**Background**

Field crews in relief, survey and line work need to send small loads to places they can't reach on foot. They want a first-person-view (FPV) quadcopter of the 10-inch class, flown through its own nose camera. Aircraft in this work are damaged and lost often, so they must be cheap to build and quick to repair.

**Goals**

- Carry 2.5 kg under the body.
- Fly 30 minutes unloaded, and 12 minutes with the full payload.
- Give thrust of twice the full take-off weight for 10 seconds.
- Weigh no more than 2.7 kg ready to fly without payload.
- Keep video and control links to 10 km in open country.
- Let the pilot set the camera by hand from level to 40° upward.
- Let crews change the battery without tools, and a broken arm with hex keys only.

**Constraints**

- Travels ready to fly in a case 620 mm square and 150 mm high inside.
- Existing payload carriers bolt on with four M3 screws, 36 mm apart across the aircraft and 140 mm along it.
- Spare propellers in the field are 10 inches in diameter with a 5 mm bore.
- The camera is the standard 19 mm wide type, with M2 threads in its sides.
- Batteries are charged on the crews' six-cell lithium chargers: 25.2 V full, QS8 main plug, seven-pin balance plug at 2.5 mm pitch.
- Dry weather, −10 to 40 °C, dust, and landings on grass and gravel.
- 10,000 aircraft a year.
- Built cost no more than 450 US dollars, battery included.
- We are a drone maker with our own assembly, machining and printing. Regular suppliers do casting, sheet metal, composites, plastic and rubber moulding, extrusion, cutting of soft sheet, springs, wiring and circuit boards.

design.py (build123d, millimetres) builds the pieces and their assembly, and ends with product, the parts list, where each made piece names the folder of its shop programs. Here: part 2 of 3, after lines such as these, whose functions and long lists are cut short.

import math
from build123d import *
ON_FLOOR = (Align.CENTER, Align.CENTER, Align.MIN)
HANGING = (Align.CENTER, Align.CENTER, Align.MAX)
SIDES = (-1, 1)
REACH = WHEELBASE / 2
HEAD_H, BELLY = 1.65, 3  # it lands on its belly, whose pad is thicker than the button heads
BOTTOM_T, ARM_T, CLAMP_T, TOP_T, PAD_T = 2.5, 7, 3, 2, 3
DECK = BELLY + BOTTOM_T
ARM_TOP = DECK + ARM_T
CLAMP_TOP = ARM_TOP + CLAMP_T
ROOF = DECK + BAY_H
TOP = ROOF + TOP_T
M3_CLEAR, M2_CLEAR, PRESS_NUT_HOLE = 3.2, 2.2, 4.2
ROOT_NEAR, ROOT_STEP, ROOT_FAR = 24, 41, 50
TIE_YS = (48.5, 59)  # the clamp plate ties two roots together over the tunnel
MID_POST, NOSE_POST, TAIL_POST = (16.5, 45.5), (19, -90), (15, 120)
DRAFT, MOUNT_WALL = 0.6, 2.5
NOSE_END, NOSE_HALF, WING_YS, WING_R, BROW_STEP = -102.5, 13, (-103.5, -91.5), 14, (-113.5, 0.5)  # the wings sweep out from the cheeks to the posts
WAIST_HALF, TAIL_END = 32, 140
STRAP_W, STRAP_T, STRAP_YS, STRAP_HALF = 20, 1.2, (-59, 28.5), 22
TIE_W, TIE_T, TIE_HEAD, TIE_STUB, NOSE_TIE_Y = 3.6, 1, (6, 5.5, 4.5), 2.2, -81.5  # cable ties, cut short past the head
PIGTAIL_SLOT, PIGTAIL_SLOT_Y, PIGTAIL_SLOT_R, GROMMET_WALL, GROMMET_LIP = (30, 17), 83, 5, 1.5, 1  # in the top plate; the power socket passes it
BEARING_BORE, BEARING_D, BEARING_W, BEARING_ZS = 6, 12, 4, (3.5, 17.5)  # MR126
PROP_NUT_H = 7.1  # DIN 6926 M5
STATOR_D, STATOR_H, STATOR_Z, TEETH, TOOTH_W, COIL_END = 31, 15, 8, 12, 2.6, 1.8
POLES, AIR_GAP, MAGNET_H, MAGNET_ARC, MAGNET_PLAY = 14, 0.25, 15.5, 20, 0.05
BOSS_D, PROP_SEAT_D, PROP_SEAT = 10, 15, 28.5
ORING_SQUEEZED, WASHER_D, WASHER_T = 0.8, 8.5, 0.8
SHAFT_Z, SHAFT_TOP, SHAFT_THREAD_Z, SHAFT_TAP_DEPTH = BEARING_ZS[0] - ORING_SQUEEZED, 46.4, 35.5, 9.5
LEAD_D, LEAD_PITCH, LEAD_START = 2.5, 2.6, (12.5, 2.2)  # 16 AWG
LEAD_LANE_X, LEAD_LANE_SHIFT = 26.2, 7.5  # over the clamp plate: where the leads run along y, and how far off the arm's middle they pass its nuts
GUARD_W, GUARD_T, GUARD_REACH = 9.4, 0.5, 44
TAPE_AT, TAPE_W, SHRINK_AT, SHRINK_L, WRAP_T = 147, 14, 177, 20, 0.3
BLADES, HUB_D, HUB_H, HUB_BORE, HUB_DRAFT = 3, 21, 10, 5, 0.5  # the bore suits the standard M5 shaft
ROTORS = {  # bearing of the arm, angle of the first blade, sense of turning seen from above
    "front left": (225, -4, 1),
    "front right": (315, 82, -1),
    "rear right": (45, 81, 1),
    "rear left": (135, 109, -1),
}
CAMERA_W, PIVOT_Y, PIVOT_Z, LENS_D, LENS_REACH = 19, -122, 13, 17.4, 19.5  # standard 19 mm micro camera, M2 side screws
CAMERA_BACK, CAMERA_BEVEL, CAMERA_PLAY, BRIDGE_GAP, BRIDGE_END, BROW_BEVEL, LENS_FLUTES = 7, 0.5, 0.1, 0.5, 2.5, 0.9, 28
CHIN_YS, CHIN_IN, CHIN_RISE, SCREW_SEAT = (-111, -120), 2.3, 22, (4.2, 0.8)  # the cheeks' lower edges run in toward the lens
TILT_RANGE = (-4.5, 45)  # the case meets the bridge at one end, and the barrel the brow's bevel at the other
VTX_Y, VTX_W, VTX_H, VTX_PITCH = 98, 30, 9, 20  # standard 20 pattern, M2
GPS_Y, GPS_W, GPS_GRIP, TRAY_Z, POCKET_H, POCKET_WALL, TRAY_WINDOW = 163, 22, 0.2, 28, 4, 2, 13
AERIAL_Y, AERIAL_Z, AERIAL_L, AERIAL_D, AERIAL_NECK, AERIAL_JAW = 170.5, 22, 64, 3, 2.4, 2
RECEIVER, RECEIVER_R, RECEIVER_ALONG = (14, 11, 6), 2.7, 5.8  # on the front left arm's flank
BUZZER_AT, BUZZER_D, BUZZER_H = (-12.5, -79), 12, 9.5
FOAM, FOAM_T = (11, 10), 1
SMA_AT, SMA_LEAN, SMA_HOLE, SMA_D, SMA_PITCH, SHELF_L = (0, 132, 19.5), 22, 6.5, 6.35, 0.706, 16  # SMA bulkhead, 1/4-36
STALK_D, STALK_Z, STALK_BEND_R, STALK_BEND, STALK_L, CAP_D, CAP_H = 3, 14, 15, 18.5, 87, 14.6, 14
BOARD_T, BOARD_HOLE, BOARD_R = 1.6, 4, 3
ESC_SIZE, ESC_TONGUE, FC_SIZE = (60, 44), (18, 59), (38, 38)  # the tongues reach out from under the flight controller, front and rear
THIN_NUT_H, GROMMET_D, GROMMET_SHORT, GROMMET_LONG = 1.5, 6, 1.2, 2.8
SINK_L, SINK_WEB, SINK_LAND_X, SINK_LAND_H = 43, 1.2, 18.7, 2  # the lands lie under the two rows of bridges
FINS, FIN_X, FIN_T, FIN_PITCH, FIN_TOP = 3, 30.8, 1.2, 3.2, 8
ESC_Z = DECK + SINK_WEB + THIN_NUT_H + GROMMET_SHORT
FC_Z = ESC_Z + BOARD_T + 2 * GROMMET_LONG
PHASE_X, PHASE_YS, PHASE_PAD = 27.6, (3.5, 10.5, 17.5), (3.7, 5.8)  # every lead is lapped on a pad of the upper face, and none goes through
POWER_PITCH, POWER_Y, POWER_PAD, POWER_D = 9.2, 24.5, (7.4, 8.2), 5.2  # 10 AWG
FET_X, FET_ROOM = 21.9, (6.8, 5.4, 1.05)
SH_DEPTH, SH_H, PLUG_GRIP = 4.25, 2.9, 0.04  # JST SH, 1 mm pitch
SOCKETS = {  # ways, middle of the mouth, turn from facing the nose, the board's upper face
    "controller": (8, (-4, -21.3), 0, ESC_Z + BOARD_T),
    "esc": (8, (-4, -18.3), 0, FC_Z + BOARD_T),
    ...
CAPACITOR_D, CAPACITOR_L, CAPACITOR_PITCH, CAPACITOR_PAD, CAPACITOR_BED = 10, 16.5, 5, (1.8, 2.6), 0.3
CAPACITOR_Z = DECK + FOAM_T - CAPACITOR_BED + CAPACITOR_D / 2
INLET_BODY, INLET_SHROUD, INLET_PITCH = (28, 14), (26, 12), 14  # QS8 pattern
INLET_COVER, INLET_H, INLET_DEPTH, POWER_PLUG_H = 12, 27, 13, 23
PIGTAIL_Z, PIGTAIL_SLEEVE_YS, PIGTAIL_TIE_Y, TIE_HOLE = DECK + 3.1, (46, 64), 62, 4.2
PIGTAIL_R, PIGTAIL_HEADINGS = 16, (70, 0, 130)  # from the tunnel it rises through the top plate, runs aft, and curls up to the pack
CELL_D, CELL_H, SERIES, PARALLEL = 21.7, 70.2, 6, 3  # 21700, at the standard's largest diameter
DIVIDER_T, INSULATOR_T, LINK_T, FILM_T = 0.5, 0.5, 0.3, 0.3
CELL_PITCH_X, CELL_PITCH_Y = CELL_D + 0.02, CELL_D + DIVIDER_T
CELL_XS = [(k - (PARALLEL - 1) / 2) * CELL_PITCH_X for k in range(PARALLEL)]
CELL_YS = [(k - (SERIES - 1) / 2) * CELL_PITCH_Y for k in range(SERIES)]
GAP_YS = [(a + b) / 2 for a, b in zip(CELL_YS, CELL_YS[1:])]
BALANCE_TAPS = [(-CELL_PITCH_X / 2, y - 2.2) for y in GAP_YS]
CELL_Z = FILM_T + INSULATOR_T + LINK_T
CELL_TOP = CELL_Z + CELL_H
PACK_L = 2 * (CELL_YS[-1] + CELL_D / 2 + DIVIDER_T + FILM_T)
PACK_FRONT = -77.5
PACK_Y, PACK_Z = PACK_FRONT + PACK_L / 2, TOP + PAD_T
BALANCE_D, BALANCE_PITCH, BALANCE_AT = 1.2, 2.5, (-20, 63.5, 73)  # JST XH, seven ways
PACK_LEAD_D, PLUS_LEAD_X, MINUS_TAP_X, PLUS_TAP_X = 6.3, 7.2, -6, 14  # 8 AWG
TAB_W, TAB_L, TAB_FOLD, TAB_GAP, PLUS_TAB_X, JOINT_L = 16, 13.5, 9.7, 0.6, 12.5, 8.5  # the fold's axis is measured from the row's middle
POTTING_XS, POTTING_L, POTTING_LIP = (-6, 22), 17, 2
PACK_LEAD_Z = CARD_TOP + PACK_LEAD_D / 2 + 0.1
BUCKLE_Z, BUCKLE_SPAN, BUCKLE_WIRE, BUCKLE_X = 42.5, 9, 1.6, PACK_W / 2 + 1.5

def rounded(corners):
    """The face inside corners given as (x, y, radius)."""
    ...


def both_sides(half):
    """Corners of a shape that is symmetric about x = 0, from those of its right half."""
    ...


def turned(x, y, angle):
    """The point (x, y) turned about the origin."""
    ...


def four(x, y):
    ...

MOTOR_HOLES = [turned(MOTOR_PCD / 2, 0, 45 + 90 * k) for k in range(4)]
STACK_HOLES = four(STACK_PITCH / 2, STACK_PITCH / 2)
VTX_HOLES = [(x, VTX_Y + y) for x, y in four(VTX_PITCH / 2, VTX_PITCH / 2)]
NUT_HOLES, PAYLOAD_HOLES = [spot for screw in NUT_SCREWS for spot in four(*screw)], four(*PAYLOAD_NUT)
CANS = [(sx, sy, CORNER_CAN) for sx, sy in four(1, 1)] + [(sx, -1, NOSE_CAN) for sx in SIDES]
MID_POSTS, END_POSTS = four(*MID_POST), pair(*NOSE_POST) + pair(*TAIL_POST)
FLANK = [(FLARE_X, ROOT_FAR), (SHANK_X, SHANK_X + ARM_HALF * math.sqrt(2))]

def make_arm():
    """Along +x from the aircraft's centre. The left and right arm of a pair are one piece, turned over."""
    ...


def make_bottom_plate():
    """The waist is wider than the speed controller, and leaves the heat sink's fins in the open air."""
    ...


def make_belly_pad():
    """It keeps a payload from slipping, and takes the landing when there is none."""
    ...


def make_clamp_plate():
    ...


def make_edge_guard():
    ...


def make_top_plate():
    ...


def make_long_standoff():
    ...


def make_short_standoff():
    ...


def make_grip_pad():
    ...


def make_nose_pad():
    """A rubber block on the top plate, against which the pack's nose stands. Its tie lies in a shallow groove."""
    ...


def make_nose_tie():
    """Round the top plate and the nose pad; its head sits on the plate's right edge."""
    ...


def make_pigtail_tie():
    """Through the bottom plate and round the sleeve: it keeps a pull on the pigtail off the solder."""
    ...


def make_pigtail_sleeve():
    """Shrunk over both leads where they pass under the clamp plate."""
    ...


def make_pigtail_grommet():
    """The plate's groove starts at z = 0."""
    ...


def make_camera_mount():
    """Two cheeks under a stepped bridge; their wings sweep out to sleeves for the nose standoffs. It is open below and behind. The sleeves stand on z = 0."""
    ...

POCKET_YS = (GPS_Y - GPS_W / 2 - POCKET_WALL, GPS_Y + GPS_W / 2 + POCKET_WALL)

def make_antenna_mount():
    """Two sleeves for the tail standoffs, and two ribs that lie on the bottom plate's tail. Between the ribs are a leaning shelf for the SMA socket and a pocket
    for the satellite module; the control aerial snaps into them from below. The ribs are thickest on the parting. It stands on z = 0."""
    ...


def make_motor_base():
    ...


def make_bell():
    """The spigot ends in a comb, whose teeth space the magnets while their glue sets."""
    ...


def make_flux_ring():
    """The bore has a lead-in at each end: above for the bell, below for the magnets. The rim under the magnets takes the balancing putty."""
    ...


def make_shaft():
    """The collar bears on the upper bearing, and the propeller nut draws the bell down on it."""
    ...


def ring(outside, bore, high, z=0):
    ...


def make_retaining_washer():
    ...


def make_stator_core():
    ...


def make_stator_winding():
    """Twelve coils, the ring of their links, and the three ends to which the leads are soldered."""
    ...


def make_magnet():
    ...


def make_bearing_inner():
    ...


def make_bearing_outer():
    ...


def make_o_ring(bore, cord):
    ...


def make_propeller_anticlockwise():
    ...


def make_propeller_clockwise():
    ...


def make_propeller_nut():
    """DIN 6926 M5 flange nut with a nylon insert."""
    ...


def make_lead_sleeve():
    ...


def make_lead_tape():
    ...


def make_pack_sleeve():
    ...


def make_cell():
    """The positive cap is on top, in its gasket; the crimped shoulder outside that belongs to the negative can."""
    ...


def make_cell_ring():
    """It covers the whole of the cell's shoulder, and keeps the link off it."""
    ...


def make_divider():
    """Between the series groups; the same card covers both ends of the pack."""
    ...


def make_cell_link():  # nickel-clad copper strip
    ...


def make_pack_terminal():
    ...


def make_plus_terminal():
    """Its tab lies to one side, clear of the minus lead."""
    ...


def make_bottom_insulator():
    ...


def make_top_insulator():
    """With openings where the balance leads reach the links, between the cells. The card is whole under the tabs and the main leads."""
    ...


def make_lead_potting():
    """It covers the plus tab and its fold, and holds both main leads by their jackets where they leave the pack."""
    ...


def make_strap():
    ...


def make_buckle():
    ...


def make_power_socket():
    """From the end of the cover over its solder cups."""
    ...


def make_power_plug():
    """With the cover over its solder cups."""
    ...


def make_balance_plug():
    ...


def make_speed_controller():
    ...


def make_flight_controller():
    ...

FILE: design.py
def sink_section():
    """Corners (x, z) of the extrusion: a web under the stack nuts, a land under each row of bridges, and fins beside the board."""
    half = [(FIN_X + (FINS - 1) * FIN_PITCH + FIN_T, 0, 0.5)]
    for x in [FIN_X + k * FIN_PITCH for k in reversed(range(FINS))]:
        half += [(x + FIN_T, SINK_LAND_H, 0.8)] * (len(half) > 1) + [(x + FIN_T, FIN_TOP, 0.5), (x, FIN_TOP, 0.5), (x, SINK_LAND_H, 0.8)]
    return both_sides(half + [(SINK_LAND_X, SINK_LAND_H, 0.4), (SINK_LAND_X - 0.2, SINK_WEB, 0.4)])


def make_heat_spreader():
    """The speed controller's heat sink: the lowest layer of the stack, clamped by its four nuts. It stands on z = 0."""
    with BuildPart() as spreader:
        with BuildSketch(Plane.XZ):
            add(rounded(sink_section()))
        extrude(amount=SINK_L / 2, both=True)
        with Locations(STACK_HOLES):
            Hole(M3_CLEAR / 2)
    return spreader.part


def make_thermal_pad():
    """Gap filler, as it cures between a land of the heat sink and the board. It flows round the lower MOSFETs, leaves no force on the grommets, and insulates the board's underside."""
    gap = ESC_Z - DECK - SINK_LAND_H
    with BuildPart() as pad:
        with Locations((SINK_LAND_X, 0, 0)):
            Box(ESC_SIZE[0] / 2 - SINK_LAND_X, SINK_L, gap, align=(Align.MIN, Align.CENTER, Align.MIN))
        with Locations([(FET_X, side * y, gap) for y in PHASE_YS for side in SIDES]):
            Box(*FET_ROOM, align=HANGING, mode=Mode.SUBTRACT)
    return pad.part


def make_grommet():
    """The board's groove starts at z = 0; the long end is up."""
    with BuildPart() as grommet:
        add(ring(GROMMET_D, 3, GROMMET_SHORT, -GROMMET_SHORT))
        add(ring(BOARD_HOLE, 3, BOARD_T))
        add(ring(GROMMET_D, 3, GROMMET_LONG, BOARD_T))
    return grommet.part


def make_socket(ways):
    """JST SH side-entry socket; its mouth is at y = 0 and faces -y."""
    with BuildPart() as socket:
        Box(ways + 2, SH_DEPTH, SH_H, align=(Align.CENTER, Align.MIN, Align.MIN))
        with Locations((0, 0, 0.5)):
            Box(ways + 0.8, 3, 1.9, align=(Align.CENTER, Align.MIN, Align.MIN), mode=Mode.SUBTRACT)
    return socket.part


def make_plug(ways):
    with BuildPart() as plug:
        with Locations((0, 0, SH_H / 2)):
            Box(ways + 0.8 + PLUG_GRIP, 3, 1.9, align=(Align.CENTER, Align.MIN, Align.CENTER))
            Box(ways + 2, 2, 2.6, align=(Align.CENTER, Align.MAX, Align.CENTER))
    return plug.part


def make_capacitor():
    with BuildPart() as can:
        Cylinder(CAPACITOR_D / 2, CAPACITOR_L, align=ON_FLOOR)
        fillet(can.edges().filter_by(GeomType.CIRCLE), 0.8)
    return can.part


def make_foam_pad():
    """Double-sided foam tape under the receiver, the buzzer and the capacitors."""
    with BuildPart() as pad:
        with BuildSketch():
            RectangleRounded(*FOAM, 1)
        extrude(amount=FOAM_T)
    return pad.part


def make_camera():
    """About its pivot, looking along -y."""
    half, barrel = CAMERA_W / 2, LENS_D / 2
    with BuildPart() as camera:
        with BuildSketch(Plane.XZ.offset(-CAMERA_BACK)):
            RectangleRounded(CAMERA_W, CAMERA_W, 3.5)
        extrude(amount=CAMERA_BACK + 2.5)
        chamfer(camera.faces().sort_by(Axis.Y)[-1].edges(), CAMERA_BEVEL)
        with BuildSketch():
            add(rounded([(0, 0, 0), (half - 0.05, 0, 0), (half - 0.05, -9, 0), (barrel - 0.6, -13, 0), (barrel - 0.6, -14, 0), (barrel, -14.5, 0),
                         (barrel, -LENS_REACH, 0.6), (barrel - 1.6, -LENS_REACH, 0), (5, 0.8 - LENS_REACH, 0), (5, 0.3 - LENS_REACH, 0),
                         (4.2, 0.3 - LENS_REACH, 0), (3.5, 1.5 - LENS_REACH, 0), (0, 1.5 - LENS_REACH, 0)]))
        revolve(axis=Axis.Y)
        with BuildSketch(Plane.XZ.offset(14)):  # flutes of the focusing ring
            with PolarLocations(barrel, LENS_FLUTES):
                Circle(0.45)
        extrude(amount=3.5, mode=Mode.SUBTRACT)
        with Locations([Location((side * half, 0, 0), (0, side * 90, 0)) for side in SIDES]):
            Hole(1, 4)
    return camera.part


def make_lens():
    with BuildPart() as lens:
        with BuildSketch():
            with BuildLine():
                Polyline((0, 0.2 - LENS_REACH), (0, 1.5 - LENS_REACH), (3.4, 1.5 - LENS_REACH))
                TangentArc((0, 0.2 - LENS_REACH), (3.4, 1.5 - LENS_REACH), tangent=(1, 0))
            make_face()
        revolve(axis=Axis.Y)
    return lens.part


def make_video_transmitter():
    with BuildPart() as unit:
        with BuildSketch(Plane.XY.offset(2)):
            RectangleRounded(VTX_W, VTX_W, 3)
        extrude(amount=VTX_H - 2)
        with Locations((0, 0, VTX_H)):
            with GridLocations(3, 0, 8, 1):
                Box(1.6, VTX_W, 2.5, align=HANGING, mode=Mode.SUBTRACT)
        with GridLocations(VTX_PITCH, VTX_PITCH, 2, 2):
            Cylinder(2.2, 2, align=ON_FLOOR)
            Cylinder(1, 5, align=ON_FLOOR, mode=Mode.SUBTRACT)
    return unit.part


def make_receiver():
    """A small board in thick shrink sleeve, which rounds it on all sides."""
    with BuildPart() as unit:
        Box(*RECEIVER, align=ON_FLOOR)
        fillet(unit.edges(), RECEIVER_R)
    return unit.part


def make_control_aerial():
    """A T dipole along x; its hub lies between the mount's ribs."""
    with BuildPart() as aerial:
        Cylinder(AERIAL_D / 2, AERIAL_L, rotation=(0, 90, 0))
        fillet(aerial.edges().filter_by(GeomType.CIRCLE), 1)
        with BuildSketch(Plane.YZ):
            RectangleRounded(8, 5, 2)
        extrude(amount=GPS_W / 2 - 0.3, both=True)
    return aerial.part


def make_buzzer():
    with BuildPart() as buzzer:
        Cylinder(BUZZER_D / 2, BUZZER_H, align=ON_FLOOR)
        with Locations((0, 0, BUZZER_H)):
            Hole(1, 1.5)
    return buzzer.part


def make_satellite_module():
    with BuildPart() as unit:
        with BuildSketch():
            RectangleRounded(GPS_W, GPS_W, 1.5)
        extrude(amount=4)
        with BuildSketch(Plane.XY.offset(4)):
            RectangleRounded(18, 18, 2)
        extrude(amount=4)
    return unit.part


def hexagon(flats, high, z, bore):
    with BuildPart() as piece:
        with BuildSketch(Plane.XY.offset(z)):
            RegularPolygon(flats / 2, 6, major_radius=False)
            Circle(bore / 2, mode=Mode.SUBTRACT)
        extrude(amount=high)
    return piece.part


def make_sma_socket():
    """From the shelf's upper face."""
    with BuildPart() as socket:
        add(hexagon(8, 2, -MOUNT_WALL - 2, 1))
        with Locations((0, 0, -MOUNT_WALL)):
            Cylinder(SMA_D / 2, MOUNT_WALL + 7.5, align=ON_FLOOR)
            Cylinder(1.6, 5, align=HANGING)
    return socket.part


def make_sma_nut():
    return hexagon(8, 2, 0, SMA_D)


STALK_KNEE = (STALK_BEND_R - turned(STALK_BEND_R, 0, STALK_BEND)[0], STALK_Z + turned(STALK_BEND_R, 0, STALK_BEND)[1])
STALK_TIP = Location((STALK_KNEE[0], 0, STALK_KNEE[1]), (0, STALK_BEND, 0)) * Location((0, 0, STALK_L))


def make_antenna_stalk():
    """SMA plug and semi-rigid stalk, bent by hand to one side."""
    with BuildPart() as stalk:
        with BuildLine(Plane.XZ) as path:
            Line((0, 8), (0, STALK_Z))
            TangentArc((0, STALK_Z), STALK_KNEE, tangent=(0, 1))
            PolarLine(STALK_KNEE, STALK_L, 90 - STALK_BEND)
        with BuildSketch(Plane.XY.offset(8)):
            Circle(STALK_D / 2)
        sweep(path=path.line)
        add(hexagon(8, 4.5, 3, SMA_D))
        with Locations((0, 0, 7.5)):
            Cylinder(3.9, 3, align=ON_FLOOR)
            Cylinder(2.4, 6, align=ON_FLOOR)
    return stalk.part


def make_antenna_cap():
    with BuildPart() as cap:
        Cylinder(CAP_D / 2, CAP_H, align=ON_FLOOR)
        fillet(cap.edges().filter_by(GeomType.CIRCLE), 3.5)
        Cone(2.2, 3.4, 2, align=HANGING)
        Cylinder(STALK_D / 2, 2, align=HANGING, mode=Mode.SUBTRACT)
    return cap.part


# ================================================================ standard fasteners
def button_screw(length):
    """ISO 7380 M3."""
    with BuildPart() as screw:
        with BuildSketch(Plane.XZ):
            with BuildLine():
                Polyline((1.2, HEAD_H), (0, HEAD_H), (0, -length), (1.15, -length), (1.5, 0.35 - length), (1.5, 0), (2.85, 0), (2.85, 0.25))
                RadiusArc((1.2, HEAD_H), (2.85, 0.25), 3)
            make_face()
        revolve(axis=Axis.Z)
        with BuildSketch(Plane.XY.offset(HEAD_H)):
            RegularPolygon(1, 6, major_radius=False)
        extrude(amount=-1, mode=Mode.SUBTRACT)
    return screw.part


def small_screw(head_d, head_h, length):
    """M2, with a socket cap or a pan head."""
    with BuildPart() as screw:
        Cylinder(head_d / 2, head_h, align=ON_FLOOR)
        chamfer(screw.edges().sort_by(Axis.Z)[-1], 0.2)
        Cylinder(1, length, align=HANGING)
        with BuildSketch(Plane.XY.offset(head_h)):
            RegularPolygon(0.75, 6, major_radius=False)
        extrude(amount=-1, mode=Mode.SUBTRACT)
    return screw.part


def make_press_nut():
    with BuildPart() as nut:
        add(ring(6.3, 3, 1.5))
        add(ring(PRESS_NUT_HOLE, 3, 0.9, -0.9))
    return nut.part


# ================================================================ places
def upright(x, y, z, turn=0):
    return Location((x, y, z), (0, 0, turn))


def inverted(x, y, z):
    return Location((x, y, z), (180, 0, 0))


ARMS = [upright(0, 0, ARM_TOP, bearing) for bearing, _, _ in ROTORS.values()]
MOTORS = [arm * Location((REACH, 0, 0)) for arm in ARMS]
BELLS = [upright(*motor.position, blade) for motor, (_, blade, _) in zip(MOTORS, ROTORS.values())]
HANDS = [hand for _, _, hand in ROTORS.values()]
PACK = Location((0, PACK_Y, PACK_Z))
CELLS = [PACK * (upright(x, y, CELL_Z) if k % 2 else inverted(x, y, CELL_TOP)) for k, y in enumerate(CELL_YS) for x in CELL_XS]
SMA = Location(SMA_AT, (-SMA_LEAN, 0, 0))
PIVOT = Location((0, PIVOT_Y, PIVOT_Z))
FLANK_WAY = (Vector(FLANK[0]) - Vector(FLANK[1])).normalized()
RECEIVER_SEAT = Plane(FLANK_WAY * RECEIVER_ALONG - Vector(*FLANK[0], -DECK - ARM_T / 2), x_dir=-FLANK_WAY, z_dir=FLANK_WAY.cross(-Axis.Z.direction)).location
GUARDS = [Location((0, 0, CLAMP_TOP + GUARD_T / 2), turn) for turn in ((0, 0, 180), (180, 0, 0), (0, 180, 0), (0, 0, 0))]
SOCKET_PLACES = {name: upright(*mouth, z, turn) for name, (_, mouth, turn, z) in SOCKETS.items()}


def pigtail_way():
    """Points (y, z, heading) along the pigtail's bends, from the end of its sleeve to the power socket."""
    way = [(PIGTAIL_SLEEVE_YS[1], PIGTAIL_Z, 0)]
    for goal in PIGTAIL_HEADINGS:
        y, z, start = way[-1]
        radius = math.copysign(PIGTAIL_R, goal - start)
        centre = Vector(y, z) + Vector(turned(0, radius, start))
        way += [(*tuple(centre - Vector(turned(0, radius, heading)))[:2], heading) for heading in (start + (goal - start) * k / 3 for k in (1, 2, 3))]
    return way


INLET = Location((0, *pigtail_way()[-1][:2]), (PIGTAIL_HEADINGS[-1] - 90, 0, 0))


def sockets(ways):
    return [SOCKET_PLACES[name] for name, socket in SOCKETS.items() if socket[0] == ways]


# ================================================================ wiring
def cable(d, colour, corners, last_on="frame"):
    """A cable laid through corners, each rounded from about 3.5 diameters away, or from less where its two legs are short."""
    corners = [Vector(c) for c in corners]
    legs = [b - a for a, b in zip(corners, corners[1:])]
    room = [leg.length / (1.05 if k in (0, len(legs) - 1) else 2.1) for k, leg in enumerate(legs)]
    through = [(corners[0], legs[0])]
    for k, corner in enumerate(corners[1:-1]):
        reach = min(room[k], room[k + 1], 3.4 * d + 0.3 * (d < 2))
        through += [(corner - legs[k].normalized() * reach, legs[k]), (corner + legs[k + 1].normalized() * reach, legs[k + 1])]
    through.append((corners[-1], legs[-1]))
    bodies = ["frame"] * (len(through) - 1) + [last_on]
    return {"d": d, "finish": f"{colour} rubber", "through": [[body, list(at), list(way.normalized())] for body, (at, way) in zip(bodies, through)]}


ESC_TOP, SIGNAL_Z = ESC_Z + BOARD_T, FC_Z + BOARD_T + SH_H / 2


def motor_lead(sx, sy, k):
    """Lead k = -1, 0 or 1 of the motor in that quadrant: along the arm, over the edge guard between the clamp plate's nuts, and down onto its pad, under the USB plug."""
    flat, lane, pad, land = LEAD_D / 2 + 0.1, LEAD_LANE_X - k * LEAD_PITCH, PHASE_YS[1 - k], PHASE_X - 0.9 * k
    over, lap, aside = CLAMP_T + GUARD_T + flat, ESC_TOP + LEAD_D / 2, LEAD_LANE_SHIFT / math.sqrt(2)
    on_arm = [(REACH - LEAD_START[0], 0, LEAD_START[1]), (SHRINK_AT - 12, 0, LEAD_START[1]), (TAPE_AT + 10, 0, flat), (TAPE_AT - 11, 0, flat), (116, 0, 3.6), (98, 0, flat),
              (69, aside - 1.5, flat), (60.5, aside, over + 0.3)]  # along the arm, across it and above it
    corners = [(*turned(u, v + k * LEAD_PITCH, 45), ARM_TOP + z) for u, v, z in on_arm]
    corners += [(lane, lane + LEAD_LANE_SHIFT + k * LEAD_PITCH * math.sqrt(2), ARM_TOP + over), (lane, ROOT_NEAR - 3, ARM_TOP + over + 1)]
    corners += [(lane, PHASE_YS[1] + 0.5, lap + 2)] * (k == 1) + [(land - 1, pad + 1.5, lap)] * (k > -1) + [(land, pad - 2, lap)]
    return cable(LEAD_D, "#3c3c3a", [(sx * x, sy * y, z) for x, y, z in corners])


def balance_lead(k):
    """From the k-th junction of the series string, under the sleeve's roof and clear of the other openings in the card, to the balance plug."""
    on_link = PACK_Z + CELL_TOP + LINK_T + BALANCE_D / 2
    z, pin = on_link + INSULATOR_T + 0.1, BALANCE_AT[0] + (k - 3) * BALANCE_PITCH
    lane = -20.8 + 1.25 * k if k < SERIES else PLUS_TAP_X
    x, y = [(MINUS_TAP_X, CELL_YS[0] - 7), *BALANCE_TAPS, (lane, CELL_YS[-1] + 1)][k]
    y += PACK_Y
    on_tab = on_link + TAB_GAP + LINK_T
    start = [(x, y, PACK_Z + CELL_Z), (x, y, z), (x, y + 10, z)] if k % 2 else [(x, y - 2, on_link), (x, y + 3, z)]
    start += [(lane, y + 18, z)]
    if k == 0:
        start = [(x, y, on_tab), (x - 6, y + 2, on_tab), (lane, y + 10, z)]
    if k == SERIES:
        start, z = [(x, y, on_tab)], on_tab
    return cable(BALANCE_D, "red" if k == SERIES else "black", start + [(lane, BALANCE_AT[1], z), (lane, BALANCE_AT[1], z - 10),
                                                                        (pin, BALANCE_AT[1], BALANCE_AT[2] + 6), (pin, BALANCE_AT[1], BALANCE_AT[2])])


def on_inlet(side, height):
    """A point on the axis of the power socket's minus (-1) or plus (1) pin."""
    return (INLET * Location((side * INLET_PITCH / 2, 0, height))).position


def pack_lead(side, x, y):
    """From its tab, out through the potting, and down to the plug."""
    z, rear, pin, down = PACK_Z + PACK_LEAD_Z, PACK_FRONT + PACK_L, on_inlet(side, INLET_H + POWER_PLUG_H), list(-Plane(INLET).z_dir)
    lead = cable(PACK_LEAD_D, "red" if side > 0 else "black", [(x, PACK_Y + y, z), (x, rear + POTTING_LIP, z)])
    lead["through"].append(["frame", list(pin), down])
    return lead


def battery_lead(side):
    """One lead of the pigtail: from its pad down into the tunnel, through sleeve and grommet, and into the socket's cover."""
    x, lap, bends = side * POWER_PITCH / 2, ESC_TOP + POWER_D / 2, pigtail_way()
    way = [(POWER_Y - 3, lap, 0), (POWER_Y + POWER_PAD[1] / 2, lap, 0), (PIGTAIL_SLEEVE_YS[0], PIGTAIL_Z, 0), *bends]
    spread = [0] * (len(way) - 3) + [k * side * (INLET_PITCH - POWER_PITCH) / 2 for k in (0.25, 0.75, 1)]
    return {"d": POWER_D, "finish": "red rubber" if side > 0 else "black rubber",
            "through": [["frame", [x + aside, y, z], [0, *turned(1, 0, heading)]] for (y, z, heading), aside in zip(way, spread)]}


def capacitor_lead(sx, sy, can, k):
    """The can's own plus (k = 0) or minus wire, cut short and lapped on its pad."""
    x, y, pads, pad_y = can
    ends = [(x + (k - 0.5) * CAPACITOR_PITCH, y, CAPACITOR_Z), (pads[k], pad_y - 0.5, ESC_TOP + 0.3)]
    return cable(0.6, "grey", [(sx * x, sy * y, z) for x, y, z in ends]) | {"finish": "nickel"}


def plug_end(name, out=0):
    return tuple((SOCKET_PLACES[name] * Location((0, -2 - out, SH_H / 2))).position)


def wiring():
    roof_z, lane_z, aisle, past = ROOF - 1.9, SIGNAL_Z + 0.4, FC_SIZE[0] / 2 + 6, STRAP_HALF - 1
    gps_z, coax = TRAY_Z + 2, (SMA * Location((0, 0, -MOUNT_WALL - 9))).position
    tab_end = CELL_YS[-1] + TAB_FOLD - TAB_L

    def on_receiver(along, up):
        return tuple((RECEIVER_SEAT * Location((along, up, FOAM_T + RECEIVER[2] / 2))).position)

    def to_tail(x, z):
        """Past the pigtail, over the video transmitter, between the tail's sleeves and under its shelf."""
        return [(-past, TIE_YS[1], z), (-past, VTX_Y - 8, z), (x, TAIL_POST[1] - 9, DECK + VTX_H + 1), (x, TAIL_POST[1] + 4, DECK + VTX_H - 1), (x, TAIL_END + 6, DECK + 5)]

    return [
        *[motor_lead(sx, sy, k) for sx, sy in four(1, 1) for k in (-1, 0, 1)],
        pack_lead(-1, 0, -tab_end - JOINT_L),
        pack_lead(1, PLUS_LEAD_X, tab_end + TAB_L - JOINT_L - 2),
        *[balance_lead(k) for k in range(SERIES + 1)],
        *[battery_lead(side) for side in SIDES],
        *[capacitor_lead(*can, k) for can in CANS for k in (0, 1)],
        cable(1, "white", [plug_end("controller"), plug_end("controller", 4.2), plug_end("esc", 7.2), plug_end("esc")]),
        cable(1.2, "yellow", [plug_end("camera"), plug_end("camera", 42), (8, -76, DECK + 4), (-2, -90, DECK + 9), (0, -102, PIVOT_Z),
                              (0, PIVOT_Y + CAMERA_BACK, PIVOT_Z)], "camera"),
        cable(1, "red", [plug_end("buzzer"), plug_end("buzzer", 3.3), (1.4 - aisle, -ROOT_NEAR, lane_z), (1.4 - aisle, -ROOT_FAR, lane_z),
                         (BUZZER_AT[0] - 4, BUZZER_AT[1] + 3, lane_z + 0.5), (BUZZER_AT[0] - 4, BUZZER_AT[1] + 3, DECK + FOAM_T + BUZZER_H)]),
        cable(1.2, "black", [plug_end("receiver"), plug_end("receiver", 4.7), (-aisle, -ROOT_NEAR + 4, lane_z), (-aisle, -ROOT_FAR - 2, lane_z),
                             on_receiver(RECEIVER[0] / 2 - 2, 9), on_receiver(RECEIVER[0] / 2 - 3, RECEIVER[1] / 2)]),
        cable(1.1, "grey", [on_receiver(1, RECEIVER[1] / 2), on_receiver(2, 10), (-aisle - 2, -ROOT_STEP, roof_z), (-aisle - 2, ROOT_STEP, roof_z), *to_tail(-7.9, roof_z),
                            (-5, GPS_Y - 8, AERIAL_Z - 3), (0, AERIAL_Y - 10, AERIAL_Z), (0, AERIAL_Y - 4, AERIAL_Z)]),
        cable(1.2, "white", [plug_end("gps"), plug_end("gps", 4.7), (-aisle, ROOT_NEAR - 4, lane_z), (-aisle, ROOT_STEP, lane_z), *to_tail(-5.5, roof_z - 1.7),
                             (-3, POCKET_YS[0] - 3.5, DECK + 13), (0, POCKET_YS[0] - 3.5, gps_z), (0, GPS_Y - GPS_W / 2, gps_z)]),
        cable(1.2, "yellow", [plug_end("video"), plug_end("video", 4.7), (aisle, ROOT_NEAR - 4, lane_z), (aisle, ROOT_FAR, lane_z), (past, TIE_YS[1] + 8, lane_z),
                              (past, VTX_Y - 16, lane_z), (past, VTX_Y - 6, DECK + 4), (VTX_W / 2, VTX_Y - 6, DECK + 4)]),
        cable(1.4, "black", [(0, VTX_Y + VTX_W / 2, coax.Z), coax, (SMA * Location((0, 0, -MOUNT_WALL - 5))).position]),
    ]


if __name__ == "__main__":
    arm, clamp_plate, long_standoff, short_standoff = make_arm(), make_clamp_plate(), make_long_standoff(), make_short_standoff()
    base, bell, flux_ring, shaft, washer = make_motor_base(), make_bell(), make_flux_ring(), make_shaft(), make_retaining_washer()
    core, winding, magnet, o_ring = make_stator_core(), make_stator_winding(), make_magnet(), make_o_ring(6, 1)
    bearing_inner, bearing_outer, propeller_nut = make_bearing_inner(), make_bearing_outer(), make_propeller_nut()
    propellers = {1: make_propeller_anticlockwise(), -1: make_propeller_clockwise()}
    lead_sleeve, lead_tape, grommet, foam_pad, press_nut = make_lead_sleeve(), make_lead_tape(), make_grommet(), make_foam_pad(), make_press_nut()
    cell, cell_ring, divider, cell_link, strap, buckle = make_cell(), make_cell_ring(), make_divider(), make_cell_link(), make_strap(), make_buckle()

    edge_guard, thermal_pad, capacitor = make_edge_guard(), make_thermal_pad(), make_capacitor()
    m3 = {length: button_screw(length) for length in (5, 6, 8, 10, 14, 16, 18)}
    thin_nut, camera_screw, vtx_screw = hexagon(5.5, THIN_NUT_H, 0, 3), small_screw(3.8, 2, 6), small_screw(4, 1.6, 6)
    socket, plug = {ways: make_socket(ways) for ways in (2, 3, 4, 5, 6, 8)}, {ways: make_plug(ways) for ways in (2, 3, 4, 5, 6, 8)}

    assembly = Compound(children=[
        upright(0, 0, BELLY) * make_bottom_plate(),  # Bottom plate-1
        *[place * face * arm for place, face in zip(ARMS, 2 * [upright(0, 0, -ARM_T), inverted(0, 0, 0)])],  # Arm
        *[upright(0, 0, ARM_TOP, turn) * clamp_plate for turn in (180, 0)],  # Clamp plate
        *[upright(x, y, CLAMP_TOP) * press_nut for x, y in NUT_HOLES],  # Press nut
        *[place * edge_guard for place in GUARDS],  # Edge guard
        *[upright(x, y, DECK) * press_nut for x, y in PAYLOAD_HOLES],  # Payload nut
        make_belly_pad(),  # Belly pad-1
        *[inverted(x, y, BELLY) * m3[14] for x, y in NUT_HOLES],  # Arm screw
        *[upright(x, y, CLAMP_TOP) * short_standoff for x, y in MID_POSTS],  # Short standoff
        *[inverted(x, y, BELLY) * m3[16] for x, y in MID_POSTS],  # Root screw
        *[upright(x, y, DECK) * long_standoff for x, y in END_POSTS],  # Long standoff
        *[inverted(x, y, BELLY) * m3[8] for x, y in END_POSTS],  # Bottom screw
        upright(0, 0, ROOF) * make_top_plate(),  # Top plate-1
        *[upright(x, y, TOP) * m3[5] for x, y in MID_POSTS],  # Short top screw
        *[upright(x, y, TOP) * m3[8] for x, y in END_POSTS],  # Top screw
        upright(0, 0, TOP) * make_grip_pad(),  # Grip pad-1
        upright(0, 0, TOP) * make_nose_pad(),  # Nose pad-1
        upright(0, NOSE_TIE_Y, 0) * make_nose_tie(),  # Nose tie-1
        upright(0, 0, DECK) * make_camera_mount(),  # Camera mount-1
        upright(0, 0, DECK) * make_antenna_mount(),  # Antenna mount-1
        *[motor * base for motor in MOTORS],  # Motor base
        *[motor * inverted(x, y, -ARM_T) * m3[10] for motor in MOTORS for x, y in MOTOR_HOLES],  # Motor screw
        *[motor * core for motor in MOTORS],  # Stator core
        *[motor * winding for motor in MOTORS],  # Stator winding
        *[motor * upright(0, 0, z) * bearing_outer for motor in MOTORS for z in BEARING_ZS],  # Bearing outer ring
        *[motor * upright(0, 0, z) * bearing_inner for motor in MOTORS for z in BEARING_ZS],  # Bearing inner ring
        *[place * bell for place in BELLS],  # Bell
        *[place * flux_ring for place in BELLS],  # Flux ring
        *[place * upright(0, 0, 0, k * 360 / POLES) * magnet for place in BELLS for k in range(0, POLES, 2)],  # North magnet
        *[place * upright(0, 0, 0, k * 360 / POLES) * magnet for place in BELLS for k in range(1, POLES, 2)],  # South magnet
        *[place * shaft for place in BELLS],  # Shaft
        *[place * upright(0, 0, SHAFT_Z + ORING_SQUEEZED / 2) * o_ring for place in BELLS],  # O-ring
        *[place * washer for place in BELLS],  # Retaining washer
        *[place * inverted(0, 0, SHAFT_Z - WASHER_T) * m3[6] for place in BELLS],  # Shaft screw
        *[place * upright(0, 0, PROP_SEAT) * propellers[hand] for place, hand in zip(BELLS, HANDS) if hand > 0],  # Anticlockwise propeller
        *[place * upright(0, 0, PROP_SEAT) * propellers[hand] for place, hand in zip(BELLS, HANDS) if hand < 0],  # Clockwise propeller
        *[place * upright(0, 0, PROP_SEAT + HUB_H) * propeller_nut for place in BELLS],  # Propeller nut
        *[place * upright(SHRINK_AT, 0, LEAD_START[1]) * lead_sleeve for place in ARMS],  # Lead sleeve
        *[place * upright(TAPE_AT, 0, 0) * lead_tape for place in ARMS],  # Lead tape
        *[inverted(x, y, BELLY) * m3[18] for x, y in STACK_HOLES],  # Stack screw
        *[upright(x, y, z) * thin_nut for z in (DECK + SINK_WEB, FC_Z + BOARD_T + GROMMET_SHORT) for x, y in STACK_HOLES],  # Stack nut
        *[place * grommet for place in [upright(x, y, ESC_Z) for x, y in STACK_HOLES] + [inverted(x, y, FC_Z + BOARD_T) for x, y in STACK_HOLES]],  # Grommet
        upright(0, 0, DECK) * make_heat_spreader(),  # Heat spreader-1
        *[upright(0, 0, DECK + SINK_LAND_H, turn) * thermal_pad for turn in (180, 0)],  # Thermal pad
        upright(0, 0, ESC_Z) * make_speed_controller(),  # Speed controller-1
        upright(0, 0, FC_Z) * make_flight_controller(),  # Flight controller-1
        *[place * socket[8] for place in sockets(8)],  # Eight-way socket
        *[place * plug[8] for place in sockets(8)],  # Eight-way plug
        *[place * socket[6] for place in sockets(6)],  # Six-way socket
        *[place * plug[6] for place in sockets(6)],  # Six-way plug
        *[place * socket[5] for place in sockets(5)],  # Five-way socket
        *[place * plug[5] for place in sockets(5)],  # Five-way plug
        *[place * socket[4] for place in sockets(4)],  # Four-way socket
        *[place * plug[4] for place in sockets(4)],  # Four-way plug
        *[place * socket[3] for place in sockets(3)],  # Three-way socket
        *[place * plug[3] for place in sockets(3)],  # Three-way plug
        *[place * socket[2] for place in sockets(2)],  # Two-way socket
        *[place * plug[2] for place in sockets(2)],  # Two-way plug
        RECEIVER_SEAT * foam_pad,  # Foam pad-1
        upright(*BUZZER_AT, DECK) * foam_pad,  # Foam pad-2
        *[upright(sx * x, sy * (y + CAPACITOR_L / 2), DECK, 90) * foam_pad for sx, sy, (x, y, _, _) in CANS],  # Foam pad
        RECEIVER_SEAT * upright(0, 0, FOAM_T) * make_receiver(),  # Receiver-1
        upright(0, AERIAL_Y, AERIAL_Z) * make_control_aerial(),  # Control aerial-1
        upright(*BUZZER_AT, DECK + FOAM_T) * make_buzzer(),  # Buzzer-1
        upright(0, GPS_Y, TRAY_Z) * make_satellite_module(),  # Satellite module-1
        upright(0, VTX_Y, DECK) * make_video_transmitter(),  # Video transmitter-1
        *[inverted(x, y, BELLY) * vtx_screw for x, y in VTX_HOLES],  # Transmitter screw
        PIVOT * make_camera(),  # Camera-1
        PIVOT * make_lens(),  # Lens-1
        *[PIVOT * Location((side * (NOSE_HALF - SCREW_SEAT[1]), 0, 0), (0, side * 90, 0)) * camera_screw for side in SIDES],  # Camera screw
        SMA * make_sma_socket(),  # Antenna socket-1
        SMA * make_sma_nut(),  # Antenna nut-1
        SMA * make_antenna_stalk(),  # Antenna stalk-1
        SMA * STALK_TIP * make_antenna_cap(),  # Antenna cap-1
        upright(0, 0, PIGTAIL_Z) * make_pigtail_sleeve(),  # Pigtail sleeve-1
        upright(0, PIGTAIL_TIE_Y, 0) * make_pigtail_tie(),  # Pigtail tie-1
        upright(0, PIGTAIL_SLOT_Y, ROOF) * make_pigtail_grommet(),  # Pigtail grommet-1
        *[Location((sx * x, sy * y, CAPACITOR_Z), (-90 * sy, 0, 0)) * capacitor for sx, sy, (x, y, _, _) in CANS],  # Capacitor
        INLET * make_power_socket(),  # Power socket-1
        INLET * upright(0, 0, INLET_H) * make_power_plug(),  # Power plug-1
        *[place * cell for place in CELLS],  # Cell
        *[place * cell_ring for place in CELLS],  # Cell ring
        *[PACK * Location((0, y + DIVIDER_T / 2, CELL_Z + CELL_H / 2), (90, 0, 0)) * divider for y in GAP_YS],  # Divider
        *[PACK * Location((0, side * (CELL_YS[-1] + CELL_PITCH_Y / 2) + DIVIDER_T / 2, CELL_Z + CELL_H / 2), (90, 0, 0)) * divider for side in SIDES],  # End cover
        *[PACK * upright(0, y, CELL_TOP if k % 2 else CELL_Z - LINK_T) * cell_link for k, y in enumerate(GAP_YS)],  # Cell link
        PACK * upright(0, CELL_YS[0], CELL_TOP) * make_pack_terminal(),  # Pack terminal-1
        PACK * upright(0, CELL_YS[-1], CELL_TOP) * make_plus_terminal(),  # Plus terminal-1
        PACK * upright(0, 0, FILM_T) * make_bottom_insulator(),  # Bottom insulator-1
        PACK * upright(0, 0, CELL_TOP + LINK_T) * make_top_insulator(),  # Top insulator-1
        PACK * make_lead_potting(),  # Lead potting-1
        PACK * make_pack_sleeve(),  # Pack sleeve-1
        upright(*BALANCE_AT) * make_balance_plug(),  # Balance plug-1
        *[upright(0, y, 0) * strap for y in STRAP_YS],  # Strap
        *[upright(BUCKLE_X, y, BUCKLE_Z) * buckle for y in STRAP_YS],  # Buckle
    ])

    def copies(piece, first, last=None):
        """Pin-1 to Pin-4 for (Pin, 1, 4) or (Pin, 4)."""
        return [f"{piece}-{k}" for k in (range(first, last + 1) if last else range(1, first + 1))]

    def of_motor(n, piece, each=1):
        return copies(piece, each * (n - 1) + 1, each * n)

    def made(folder, material, finish, **more):
        return {"folder": folder, "material": material, "finish": finish, **more}

    def bought(name, finish, material, grams, **more):
        return {"bought": name, "finish": finish, "material": material, "grams": grams, **more}

    def standard(name, finish="blackened steel"):
        return {"bought": name, "finish": finish}

    def thread(male, d, pitch, start, end):
        return {"male": male, "d": d, "pitch": pitch, "from": list(start), "to": list(end)}

    def put(names, way=(0, 0, 1), travel=40):
        return {"put": [names] if isinstance(names, str) else names, "from": list(way), "travel": travel}

    DOWN = (0, 0, -1)
    CARBON, BLACK, ANODISED = "#232426 plastic", "#1c1d1f plastic", "#161718 paint"
    NUMBERS = range(1, len(ROTORS) + 1)
    PROPELLERS = ["Anticlockwise propeller-1", "Clockwise propeller-1", "Anticlockwise propeller-2", "Clockwise propeller-2"]
    STATOR = "wound stator 3115, 12 slots, 900 rpm/V, 25 V 60 A"
    BEARING = "ball bearing MR126ZZ 6x12x4"
    CAMERA = "FPV micro camera 19 mm, 5 V 0.6 W"
    ANTENNA = "antenna 5.8 GHz, SMA, 110 mm"
    STRAP = "battery strap 20 x 350, hook and loop, with buckle"
    WAYS = {"Eight": 8, "Six": 6, "Five": 5, "Four": 4, "Three": 3, "Two": 2}
    CONNECTORS = {"controller": "Eight-way {}-1", "esc": "Eight-way {}-2", "camera": "Three-way {}-1", "receiver": "Four-way {}-1", "gps": "Six-way {}-1", "video": "Five-way {}-1",
                  "buzzer": "Two-way {}-1"}
    TAPED = [("Arm-1", "Receiver-1"), ("Bottom plate-1", "Buzzer-1")] + [("Bottom plate-1", can) for can in copies("Capacitor", len(CANS))]
    TERMINALS = {"Pack terminal-1": 0, "Plus terminal-1": SERIES - 1}
    SMA_AXIS, INLET_AXIS = list(Plane(SMA).z_dir), list(Plane(INLET).z_dir)
    LOCKED_THREADS = [
        (copies("Shaft screw", 4), copies("Shaft", 4)),
        (copies("Motor screw", 16), [f"Motor base-{n}" for n in NUMBERS for _ in MOTOR_HOLES]),
        (copies("Arm screw", 8), copies("Press nut", 8)),
        (copies("Root screw", 4) + copies("Short top screw", 4), 2 * copies("Short standoff", 4)),
        (copies("Bottom screw", 4) + copies("Top screw", 4), 2 * copies("Long standoff", 4)),
        (2 * copies("Stack screw", 4), copies("Stack nut", 8)),
        (copies("Transmitter screw", 4), 4 * ["Video transmitter-1"]),
        (copies("Camera screw", 2), 2 * ["Camera-1"]),
        (["Antenna socket-1"], ["Antenna nut-1"]),
    ]

    def group_cells(k, piece="Cell"):
        return copies(piece, PARALLEL * k + 1, PARALLEL * (k + 1))

    def magnets(n):
        return of_motor(n, "North magnet", POLES // 2) + of_motor(n, "South magnet", POLES // 2)

    def motor_steps(n):
        """Once its magnets are set, each bell is spun and trimmed with putty to G6.3; the putty isn't drawn"""
        outer, inner = of_motor(n, "Bearing outer ring", 2), of_motor(n, "Bearing inner ring", 2)
        return [
            {"group": f"bell {n}", "steps": [{"put": [f"Bell-{n}"]}, put(f"Shaft-{n}", DOWN), put(f"Flux ring-{n}", DOWN), put(magnets(n), DOWN)]},
            {"group": f"motor {n}", "steps": [
                {"put": [f"Motor base-{n}"]}, put([outer[0], inner[0]], DOWN), put([outer[1], inner[1]]), put([f"Stator core-{n}", f"Stator winding-{n}"]),
                put(f"@bell {n}"), put(f"O-ring-{n}", DOWN), put(f"Retaining washer-{n}", DOWN), put(f"Shaft screw-{n}", DOWN)]},
            put(f"@motor {n}"), put(of_motor(n, "Motor screw", 4), DOWN),
        ]

    def board_steps(board, grommets, names):
        way = {name: list(-Plane(SOCKET_PLACES[name]).y_dir) for name in names}
        return [{"group": board, "steps": [{"put": [f"{board}-1"]}, put([CONNECTORS[name].format("socket") for name in names], travel=10), put(grommets, travel=10)]},
                put(f"@{board}"), *[put(CONNECTORS[name].format("plug"), way[name], 4) for name in names]]

    product = {
        "name": "10-inch FPV quadcopter",
        "yearly": 10000,  # aircraft of this class are used up in service, and are built in series
        "pieces": {
            "Bottom plate": made("bottom_plate", "carbon fibre laminate", CARBON),
            "Arm": made("arm", "carbon fibre laminate", CARBON),
            "Clamp plate": made("clamp_plate", "phenolic laminate", CARBON),
            "Top plate": made("top_plate", "carbon fibre laminate", CARBON),
            "Long standoff": made("long_standoff", "aluminium 6061-T6", ANODISED),
            "Short standoff": made("short_standoff", "aluminium 6061-T6", ANODISED),
            "Grip pad": made("grip_pad", "rubber EPDM", "black rubber"),
            "Belly pad": made("belly_pad", "rubber EPDM", "black rubber"),
            "Nose pad": made("nose_pad", "rubber EPDM", "#e8b078 plastic"),
            "Camera mount": made("camera_mount", "TPU", "#38393a plastic"),  # both mounts are 95 Shore A, black
            "Antenna mount": made("antenna_mount", "TPU", "#38393a plastic"),
            "Edge guard": made("edge_guard", "rubber", "black rubber"),
            "Heat spreader": made("heat_spreader", "aluminium 6063-T6", ANODISED),
            "Motor base": made("motor_base", "aluminium 7075-T6", ANODISED),
            "Bell": made("bell", "aluminium 7075-T6", ANODISED),
            "Flux ring": made("flux_ring", "mild steel S235", "#161718 paint"),
            "Shaft": made("shaft", "stainless steel 420", "stainless steel", threads=[
                thread(True, 5, 0.8, (0, 0, SHAFT_TOP), (0, 0, SHAFT_THREAD_Z)), thread(False, 3, 0.5, (0, 0, SHAFT_Z), (0, 0, SHAFT_Z + SHAFT_TAP_DEPTH - 2))]),
            "Retaining washer": made("retaining_washer", "brass C260", "brass"),
            "Anticlockwise propeller": made("propeller_anticlockwise", "PA6-GF30", "#96948a plastic"),
            "Clockwise propeller": made("propeller_clockwise", "PA6-GF30", "#96948a plastic"),
            "Speed controller": made("speed_controller", "FR4", "black plastic"),
            "Flight controller": made("flight_controller", "FR4", "black plastic"),
            "Divider": made("divider", "card", "#22342e plastic"),
            "End cover": made("divider", "card", "#22342e plastic"),
            "Bottom insulator": made("bottom_insulator", "card", "#22342e plastic"),
            "Top insulator": made("top_insulator", "card", "#22342e plastic"),
            "Cell link": made("cell_link", "copper", "nickel"),
            "Pack terminal": made("pack_terminal", "copper", "nickel", set=True),
            "Plus terminal": made("plus_terminal", "copper", "nickel", set=True),
            "Foam pad": made("foam_pad", "foam", "dark grey plastic"),
            "Pack sleeve": made("pack_sleeve", "PVC", "#0a56a4 plastic", set=True),
            "Stator core": bought(STATOR, "#39504a paint", "electrical steel M270-35A", 38),
            "Stator winding": bought(STATOR, "copper", "copper", 24),
            **{f"{pole} magnet": bought(f"arc magnet N52H 15.5 x 5.8 x 1.5, {pole.lower()} pole inside", "nickel", "neodymium", 1) for pole in ("North", "South")},
            "Bearing outer ring": bought(BEARING, "steel", "bearing steel 100Cr6", 1.1),
            "Bearing inner ring": bought(BEARING, "steel", "bearing steel 100Cr6", 0.6),
            "O-ring": standard("ORING 6x1", "black rubber"),
            "Propeller nut": bought("flange lock nut DIN 6926 M5, nylon insert", "blackened steel", "steel", 1.8, threads=[thread(False, 5, 0.8, (0, 0, 0), (0, 0, PROP_NUT_H))]),
            "Lead sleeve": bought("heat-shrink tube 6.4 x 20", BLACK, "rubber", 0.2),
            "Lead tape": bought("cloth harness tape 14 mm", "#5a5a56 plastic", "fabric", 0.3),
            "Press nut": standard("CLINCH M3", "steel"),
            "Payload nut": standard("CLINCH M3", "steel"),
            "Arm screw": standard("ISO7380 M3x14"),
            "Root screw": standard("ISO7380 M3x16"),
            "Bottom screw": standard("ISO7380 M3x8"),
            "Top screw": standard("ISO7380 M3x8"),
            "Short top screw": standard("ISO7380 M3x5"),
            "Motor screw": standard("ISO7380 M3x10"),  # it ends inside the base, clear of the winding
            "Shaft screw": standard("ISO7380 M3x6"),
            "Stack screw": standard("ISO7380 M3x18"),
            "Stack nut": standard("ISO4035 M3", "steel"),
            "Camera screw": standard("ISO4762 M2x6"),
            "Transmitter screw": standard("ISO7045 M2x6"),
            "Grommet": bought("damping grommet M3 for a 4 mm hole", "#2f6fd0 plastic", "silicone", 0.12),
            **{f"{word}-way socket": bought(f"JST SH socket SM0{ways}B-SRSS-TB", "#e8e2d0 plastic", "PA6", 0.03 * ways) for word, ways in WAYS.items()},
            **{f"{word}-way plug": bought(f"JST SH plug SHR-0{ways}V-S-B", "white plastic", "PA6", 0.02 * ways) for word, ways in WAYS.items()},
            "Capacitor": bought("polymer hybrid capacitor 470 uF 35 V, insulated can 10 x 16.5, 8 milliohm, 6 A ripple", "aluminium", "aluminium", 2),
            "Thermal pad": bought("two-part silicone gap filler, 0.8 ml, cures in place to a soft thermal pad, 6 W/m K, insulating", "#8a8f96 plastic", "silicone", 2.6),
            "Nose tie": bought("cable tie 3.6 x 140, black", BLACK, "PA6", 0.6),
            "Pigtail tie": bought("cable tie 3.6 x 140, black", BLACK, "PA6", 0.3),
            "Pigtail sleeve": bought("heat-shrink tube 12.7 x 18", BLACK, "rubber", 0.4),
            "Pigtail grommet": bought("split oval grommet for a 30 x 17 slot in 2 mm sheet", "black rubber", "rubber EPDM", 0.9),
            "Receiver": bought("control receiver 2.4 GHz with U.FL socket, sleeved, 5 V 0.5 W", "#54463f plastic", "FR4", 2),
            "Control aerial": bought("T dipole 2.4 GHz, 300 mm coaxial lead with U.FL plug", BLACK, "PVC", 2.5),
            "Buzzer": bought("active buzzer 12 x 9.5 with leads, 5 V 30 mA", BLACK, "ABS", 2),
            "Satellite module": bought("satellite receiver with compass 22 x 22, 5 V 0.3 W", "#c9b79a plastic", "FR4", 9),
            "Video transmitter": bought("video transmitter 5.8 GHz with heat sink, 9 V 5 W", "aluminium", "aluminium", 14, threads=[
                thread(False, 2, 0.4, (x, y, 0), (x, y, 5)) for x, y in four(VTX_PITCH / 2, VTX_PITCH / 2)]),
            "Camera": bought(CAMERA, BLACK, "ABS", 7, threads=[thread(False, 2, 0.4, (side * CAMERA_W / 2, 0, 0), (side * (CAMERA_W / 2 - 4), 0, 0)) for side in SIDES]),
            "Lens": bought(CAMERA, "#0c1016 plastic", "glass", 0.06),
            "Antenna socket": bought("SMA bulkhead socket with coaxial lead", "brass", "brass", 3, threads=[thread(True, SMA_D, SMA_PITCH, (0, 0, 7.5), (0, 0, -1))]),
            "Antenna nut": bought("SMA panel nut 1/4-36", "brass", "brass", 0.4, threads=[thread(False, SMA_D, SMA_PITCH, (0, 0, 0), (0, 0, 2))]),
            "Antenna stalk": bought(ANTENNA, "#55554e plastic", "copper", 6, threads=[thread(False, SMA_D, SMA_PITCH, (0, 0, 3), (0, 0, 7.5))]),
            "Antenna cap": bought(ANTENNA, "#12261f plastic", "ABS", 2),
            "Power socket": bought("QS8 anti-spark plug with cover, male, 150 A lasting, 300 A peak", BLACK, "PA6", 20),
            "Power plug": bought("QS8 anti-spark plug with cover, female, 150 A lasting, 300 A peak", BLACK, "PA6", 18),
            "Balance plug": bought("JST XH plug XHP-7", "white plastic", "PA6", 0.7),
            "Cell": bought("lithium-ion cell 21700, 3.6 V 5 Ah, power type, 60 A lasting", "#7d8a92 plastic", "steel", 70),
            "Lead potting": bought("polyamide hot-melt potting compound", "#c9a45a plastic", "PA6", 2),
            "Cell ring": bought("self-adhesive insulating ring for 21700 cells, 20 x 11.5 x 0.3", "#22342e plastic", "card", 0.06),
            "Strap": bought(STRAP, "#3a3836 plastic", "fabric", 9),
            "Buckle": bought(STRAP, "steel", "steel", 1),
        },
        "bodies": {
            "frame": ["Bottom plate-1"],
            **{f"{name} rotor": [f"{piece}-{n}" for piece in ("Bell", "Flux ring", "Shaft", "O-ring", "Retaining washer", "Shaft screw", "Propeller nut")]
               + [PROPELLERS[n - 1]] + magnets(n) + of_motor(n, "Bearing inner ring", 2) for n, name in zip(NUMBERS, ROTORS)},
            "camera": ["Camera-1", "Lens-1", *copies("Camera screw", 2)],
        },
        "joins": [
            *[[nut, f"Clamp plate-{1 if y < 0 else 2}", "press"] for nut, (_, y) in zip(copies("Press nut", 8), NUT_HOLES)],
            *[[nut, "Bottom plate-1", "glue"] for nut in copies("Payload nut", 4)],  # set in epoxy, since no screw holds them without a payload
            ["Belly pad-1", "Bottom plate-1", "glue"],
            *[[outer, f"Motor base-{n}", "press"] for n in NUMBERS for outer in of_motor(n, "Bearing outer ring", 2)],
            *[[f"Stator core-{n}", f"Motor base-{n}", "glue"] for n in NUMBERS],
            *[[f"Shaft-{n}", f"Bell-{n}", "press"] for n in NUMBERS],
            *[[f"Flux ring-{n}", f"Bell-{n}", "press"] for n in NUMBERS],  # with retaining compound; the comb also keys the magnets to the bell
            *[[piece, f"Flux ring-{n}", "glue"] for n in NUMBERS for piece in magnets(n)],
            *[[f"Lead tape-{n}", f"Arm-{n}", "glue"] for n in NUMBERS],
            *[[pattern.format("socket"), "Speed controller-1" if name == "controller" else "Flight controller-1", "solder"] for name, pattern in CONNECTORS.items()],
            *[[pattern.format("plug"), pattern.format("socket"), "press"] for pattern in CONNECTORS.values()],
            ["Power plug-1", "Power socket-1", "press"],
            *[[f"Foam pad-{n}", piece, "glue"] for n, both in enumerate(TAPED, 1) for piece in both],
            *[[f"Edge guard-{n}", f"Clamp plate-{(n + 1) // 2}", "glue"] for n in range(1, len(GUARDS) + 1)],
            *[[piece, "Heat spreader-1", "glue"] for piece in copies("Thermal pad", 2)],
            *[[mount, f"Long standoff-{n}", "press"] for n, mount in enumerate(2 * ["Camera mount-1"] + 2 * ["Antenna mount-1"], 1)],
            ["Satellite module-1", "Antenna mount-1", "press"],
            ["Control aerial-1", "Antenna mount-1", "snap"],
            *[[pad, "Top plate-1", "glue"] for pad in ("Grip pad-1", "Nose pad-1")],
            *[["Nose tie-1", held, "tie"] for held in ("Nose pad-1", "Top plate-1")],
            *[["Pigtail tie-1", held, "tie"] for held in ("Pigtail sleeve-1", "Bottom plate-1")],
            *[[piece, f"Cell link-{k + 1}", "weld"] for k in range(SERIES - 1) for piece in group_cells(k) + group_cells(k + 1)],
            *[[piece, terminal, "weld"] for terminal, k in TERMINALS.items() for piece in group_cells(k)],
            *[[f"Cell ring-{n}", f"Cell-{n}", "glue"] for n in range(1, len(CELLS) + 1)],
            *[[f"Divider-{k + 1}", piece, "glue"] for k in range(SERIES - 1) for piece in group_cells(k)],
            *[[f"End cover-{n}", piece, "glue"] for n, k in ((1, 0), (2, SERIES - 1)) for piece in group_cells(k)],
            *[["Bottom insulator-1", f"Cell link-{n}", "glue"] for n in (1, 3, 5)],
            *[["Top insulator-1", piece, "glue"] for piece in ("Cell link-2", "Cell link-4", *TERMINALS, "Lead potting-1")],
            *[[piece, held, "tie"] for piece in copies("Strap", 2) for held in ("Pack sleeve-1", "Top plate-1")],
            *[[*mates, "glue"] for male, female in LOCKED_THREADS for mates in zip(male, female)],
        ],
        "joints": [
            *[{"name": name, "type": "hinge", "on": "frame", "moves": f"{name} rotor", "at": list((motor * Location((0, 0, STATOR_Z))).position), "axis": [0, 0, 1]}
              for name, motor in zip(ROTORS, MOTORS)],
            {"name": "camera tilt", "type": "hinge", "on": "frame", "moves": "camera", "at": [0, PIVOT_Y, PIVOT_Z], "axis": [-1, 0, 0], "range": list(TILT_RANGE),
             "holds_by": ["Camera screw-1", "Camera mount-1"]},
        ],
        "stops": [{"joint": "camera tilt", "at": end, "between": ["Camera-1", "Camera mount-1"]} for end in TILT_RANGE],
        # 900 rpm/V is 0.0106 N m/A: 0.35 N m at 33 A and 0.64 N m at 60 A; 13,500 rpm under load on six cells
        "drives": [{"joint": name, "by": [f"Stator core-{n}", magnets(n)[0]], "rated": 0.35, "peak": 0.64, "speed": 13500 * 6, "brake": False}
                   for n, name in zip(NUMBERS, ROTORS)],
        "tools": [{"on": "Bottom plate-1", "at": [0, 0, 0], "payload_kg": 2.5}],
        "balances": True,
        # Pack, 21.6 V (18 to 25.2), 15 Ah, 180 A from three 60 A cells: 8 AWG silicone leads, QS8 (150 A lasting, 300 A peak), and a 115 mm pigtail of 10 AWG (140 A lasting)
        #   to the speed controller. At the rated 33 A the propellers turn at 10,000 rpm, on two thirds duty: 88 A from the pack, for which the board's copper is
        #   sized at a 10 K rise. The four 60 A peaks together would ask about 200 A. The firmware reads the shunts and holds the pack to 90 A lasting, and to
        #   180 A (2.5 times the loaded weight in thrust) for 10 s: it counts the square of the current over 90 A, and allows a new burst only as that is paid back.
        #   It also turns the limit down when a controller chip's own sensor passes 100 C; the bridges' heat goes through two thermal pads to the sink under the board.
        #   Six capacitors at the board's edge share its 31 A of ripple with twenty ceramics; a suppressor diode lies across the bus.
        #   No fuse or protection board, which would drop the aircraft: display and buzzer warn, and it lands at 18 V.
        #   Seven thin leads go to the balance plug, for the charger.
        # Motors, 60 A peak each: three 16 AWG leads each, from one MOSFET bridge of the speed controller. No brake or encoder: the bridge brakes, and comparators
        #   find the back-EMF's zero crossings; the firmware limits the duty by the speed, and shuts off a bridge whose crossings stop.
        # 3.3 V, 0.5 A, speed controller's converter: its four controller chips and the current amplifier.
        # Pack voltage, 1 A: eight-wire harness to the flight controller, with four throttle lines, current and telemetry.
        # 5 V, 0.9 A, flight controller's converter: camera (three wires), receiver (four; a coaxial lead goes on to its aerial), satellite module (six),
        #   buzzer (two), and the 3.3 V regulator of processor, sensors and on-screen display. The firmware takes the pack current's own field off the compass's reading.
        # 9 V, 0.9 A, flight controller's converter: video transmitter (five wires), whose coaxial lead goes to the antenna socket.
        # Stop: the radio's arming switch, through the receiver, stops all four bridges; pulling the power plug isolates the pack.
        "cables": wiring(),
        "order": [
            {"put": ["Bottom plate-1"]}, put(copies("Payload nut", 4)),
            *[put(piece) for piece in copies("Arm", 4)],
            put("Foam pad-2"), put("Buzzer-1"),
            *[step for n in (1, 2) for step in (
                {"group": f"clamp {n}", "steps": [{"put": [f"Clamp plate-{n}"]}, put([nut for nut, (_, y) in zip(copies("Press nut", 8), NUT_HOLES) if (y > 0) == (n == 2)])]},
                put(f"@clamp {n}"))],
            put(copies("Arm screw", 8), DOWN), put(copies("Edge guard", 4)),
            put(copies("Root screw", 4), DOWN), put(copies("Short standoff", 4)),
            put(copies("Bottom screw", 4), DOWN), put(copies("Long standoff", 4)),
            put(copies("Stack screw", 4), DOWN), put("Heat spreader-1"), put(copies("Stack nut", 4)),
            *[step for n in NUMBERS for step in motor_steps(n)],
            {"put": copies("Lead sleeve", 4), "in_place": "threaded"},
            # A bead of gap filler is dispensed on each land. The board is pressed into it until its grommets sit on the nuts, and it cures before the leads are soldered.
            {"put": copies("Thermal pad", 2), "in_place": "poured"},
            *board_steps("Speed controller", copies("Grommet", 4), ["controller"]),
            # Motor leads, battery leads and capacitors are soldered to the upper face of the speed controller while it lies open.
            put(copies("Foam pad", 3, 6)), put(copies("Capacitor", 4)), *[put(piece) for piece in copies("Foam pad", 7, 8) + copies("Capacitor", 5, 6)],
            put("Pigtail sleeve-1", (0, 1, 0), 22), {"put": ["Pigtail tie-1"], "in_place": "threaded"},
            *[put(piece, Plane(RECEIVER_SEAT).z_dir, 8) for piece in ("Foam pad-1", "Receiver-1")],
            {"put": copies("Lead tape", 4), "in_place": "wound"},
            *board_steps("Flight controller", copies("Grommet", 5, 8), ["esc", "camera", "buzzer", "receiver", "gps", "video"]),
            put(copies("Stack nut", 5, 8)),
            put("Video transmitter-1", (1, 0, 0)), put(copies("Transmitter screw", 4), DOWN),
            {"group": "nose", "steps": [{"put": ["Camera mount-1"]}, put(["Camera-1", "Lens-1"], DOWN), put("Camera screw-1", (-1, 0, 0)), put("Camera screw-2", (1, 0, 0))]},
            put("@nose"),
            {"group": "tail", "steps": [{"put": ["Antenna mount-1"]}, put("Antenna socket-1", [-v for v in SMA_AXIS]),
                                        put("Antenna nut-1", SMA_AXIS), put("Satellite module-1"), put("Control aerial-1", DOWN, 12)]},
            put("@tail"),
            # Every lead is now in place. The pigtail's socket is drawn up through the top plate's slot, and the split grommet is opened round its leads.
            put("Top plate-1"), put(copies("Short top screw", 4) + copies("Top screw", 4)), put(["Grip pad-1", "Nose pad-1"]),
            {"put": ["Nose tie-1"], "in_place": "threaded"}, {"put": ["Pigtail grommet-1"], "in_place": "opened"}, put("Belly pad-1", DOWN),
            put(["Antenna stalk-1", "Antenna cap-1"], SMA_AXIS),
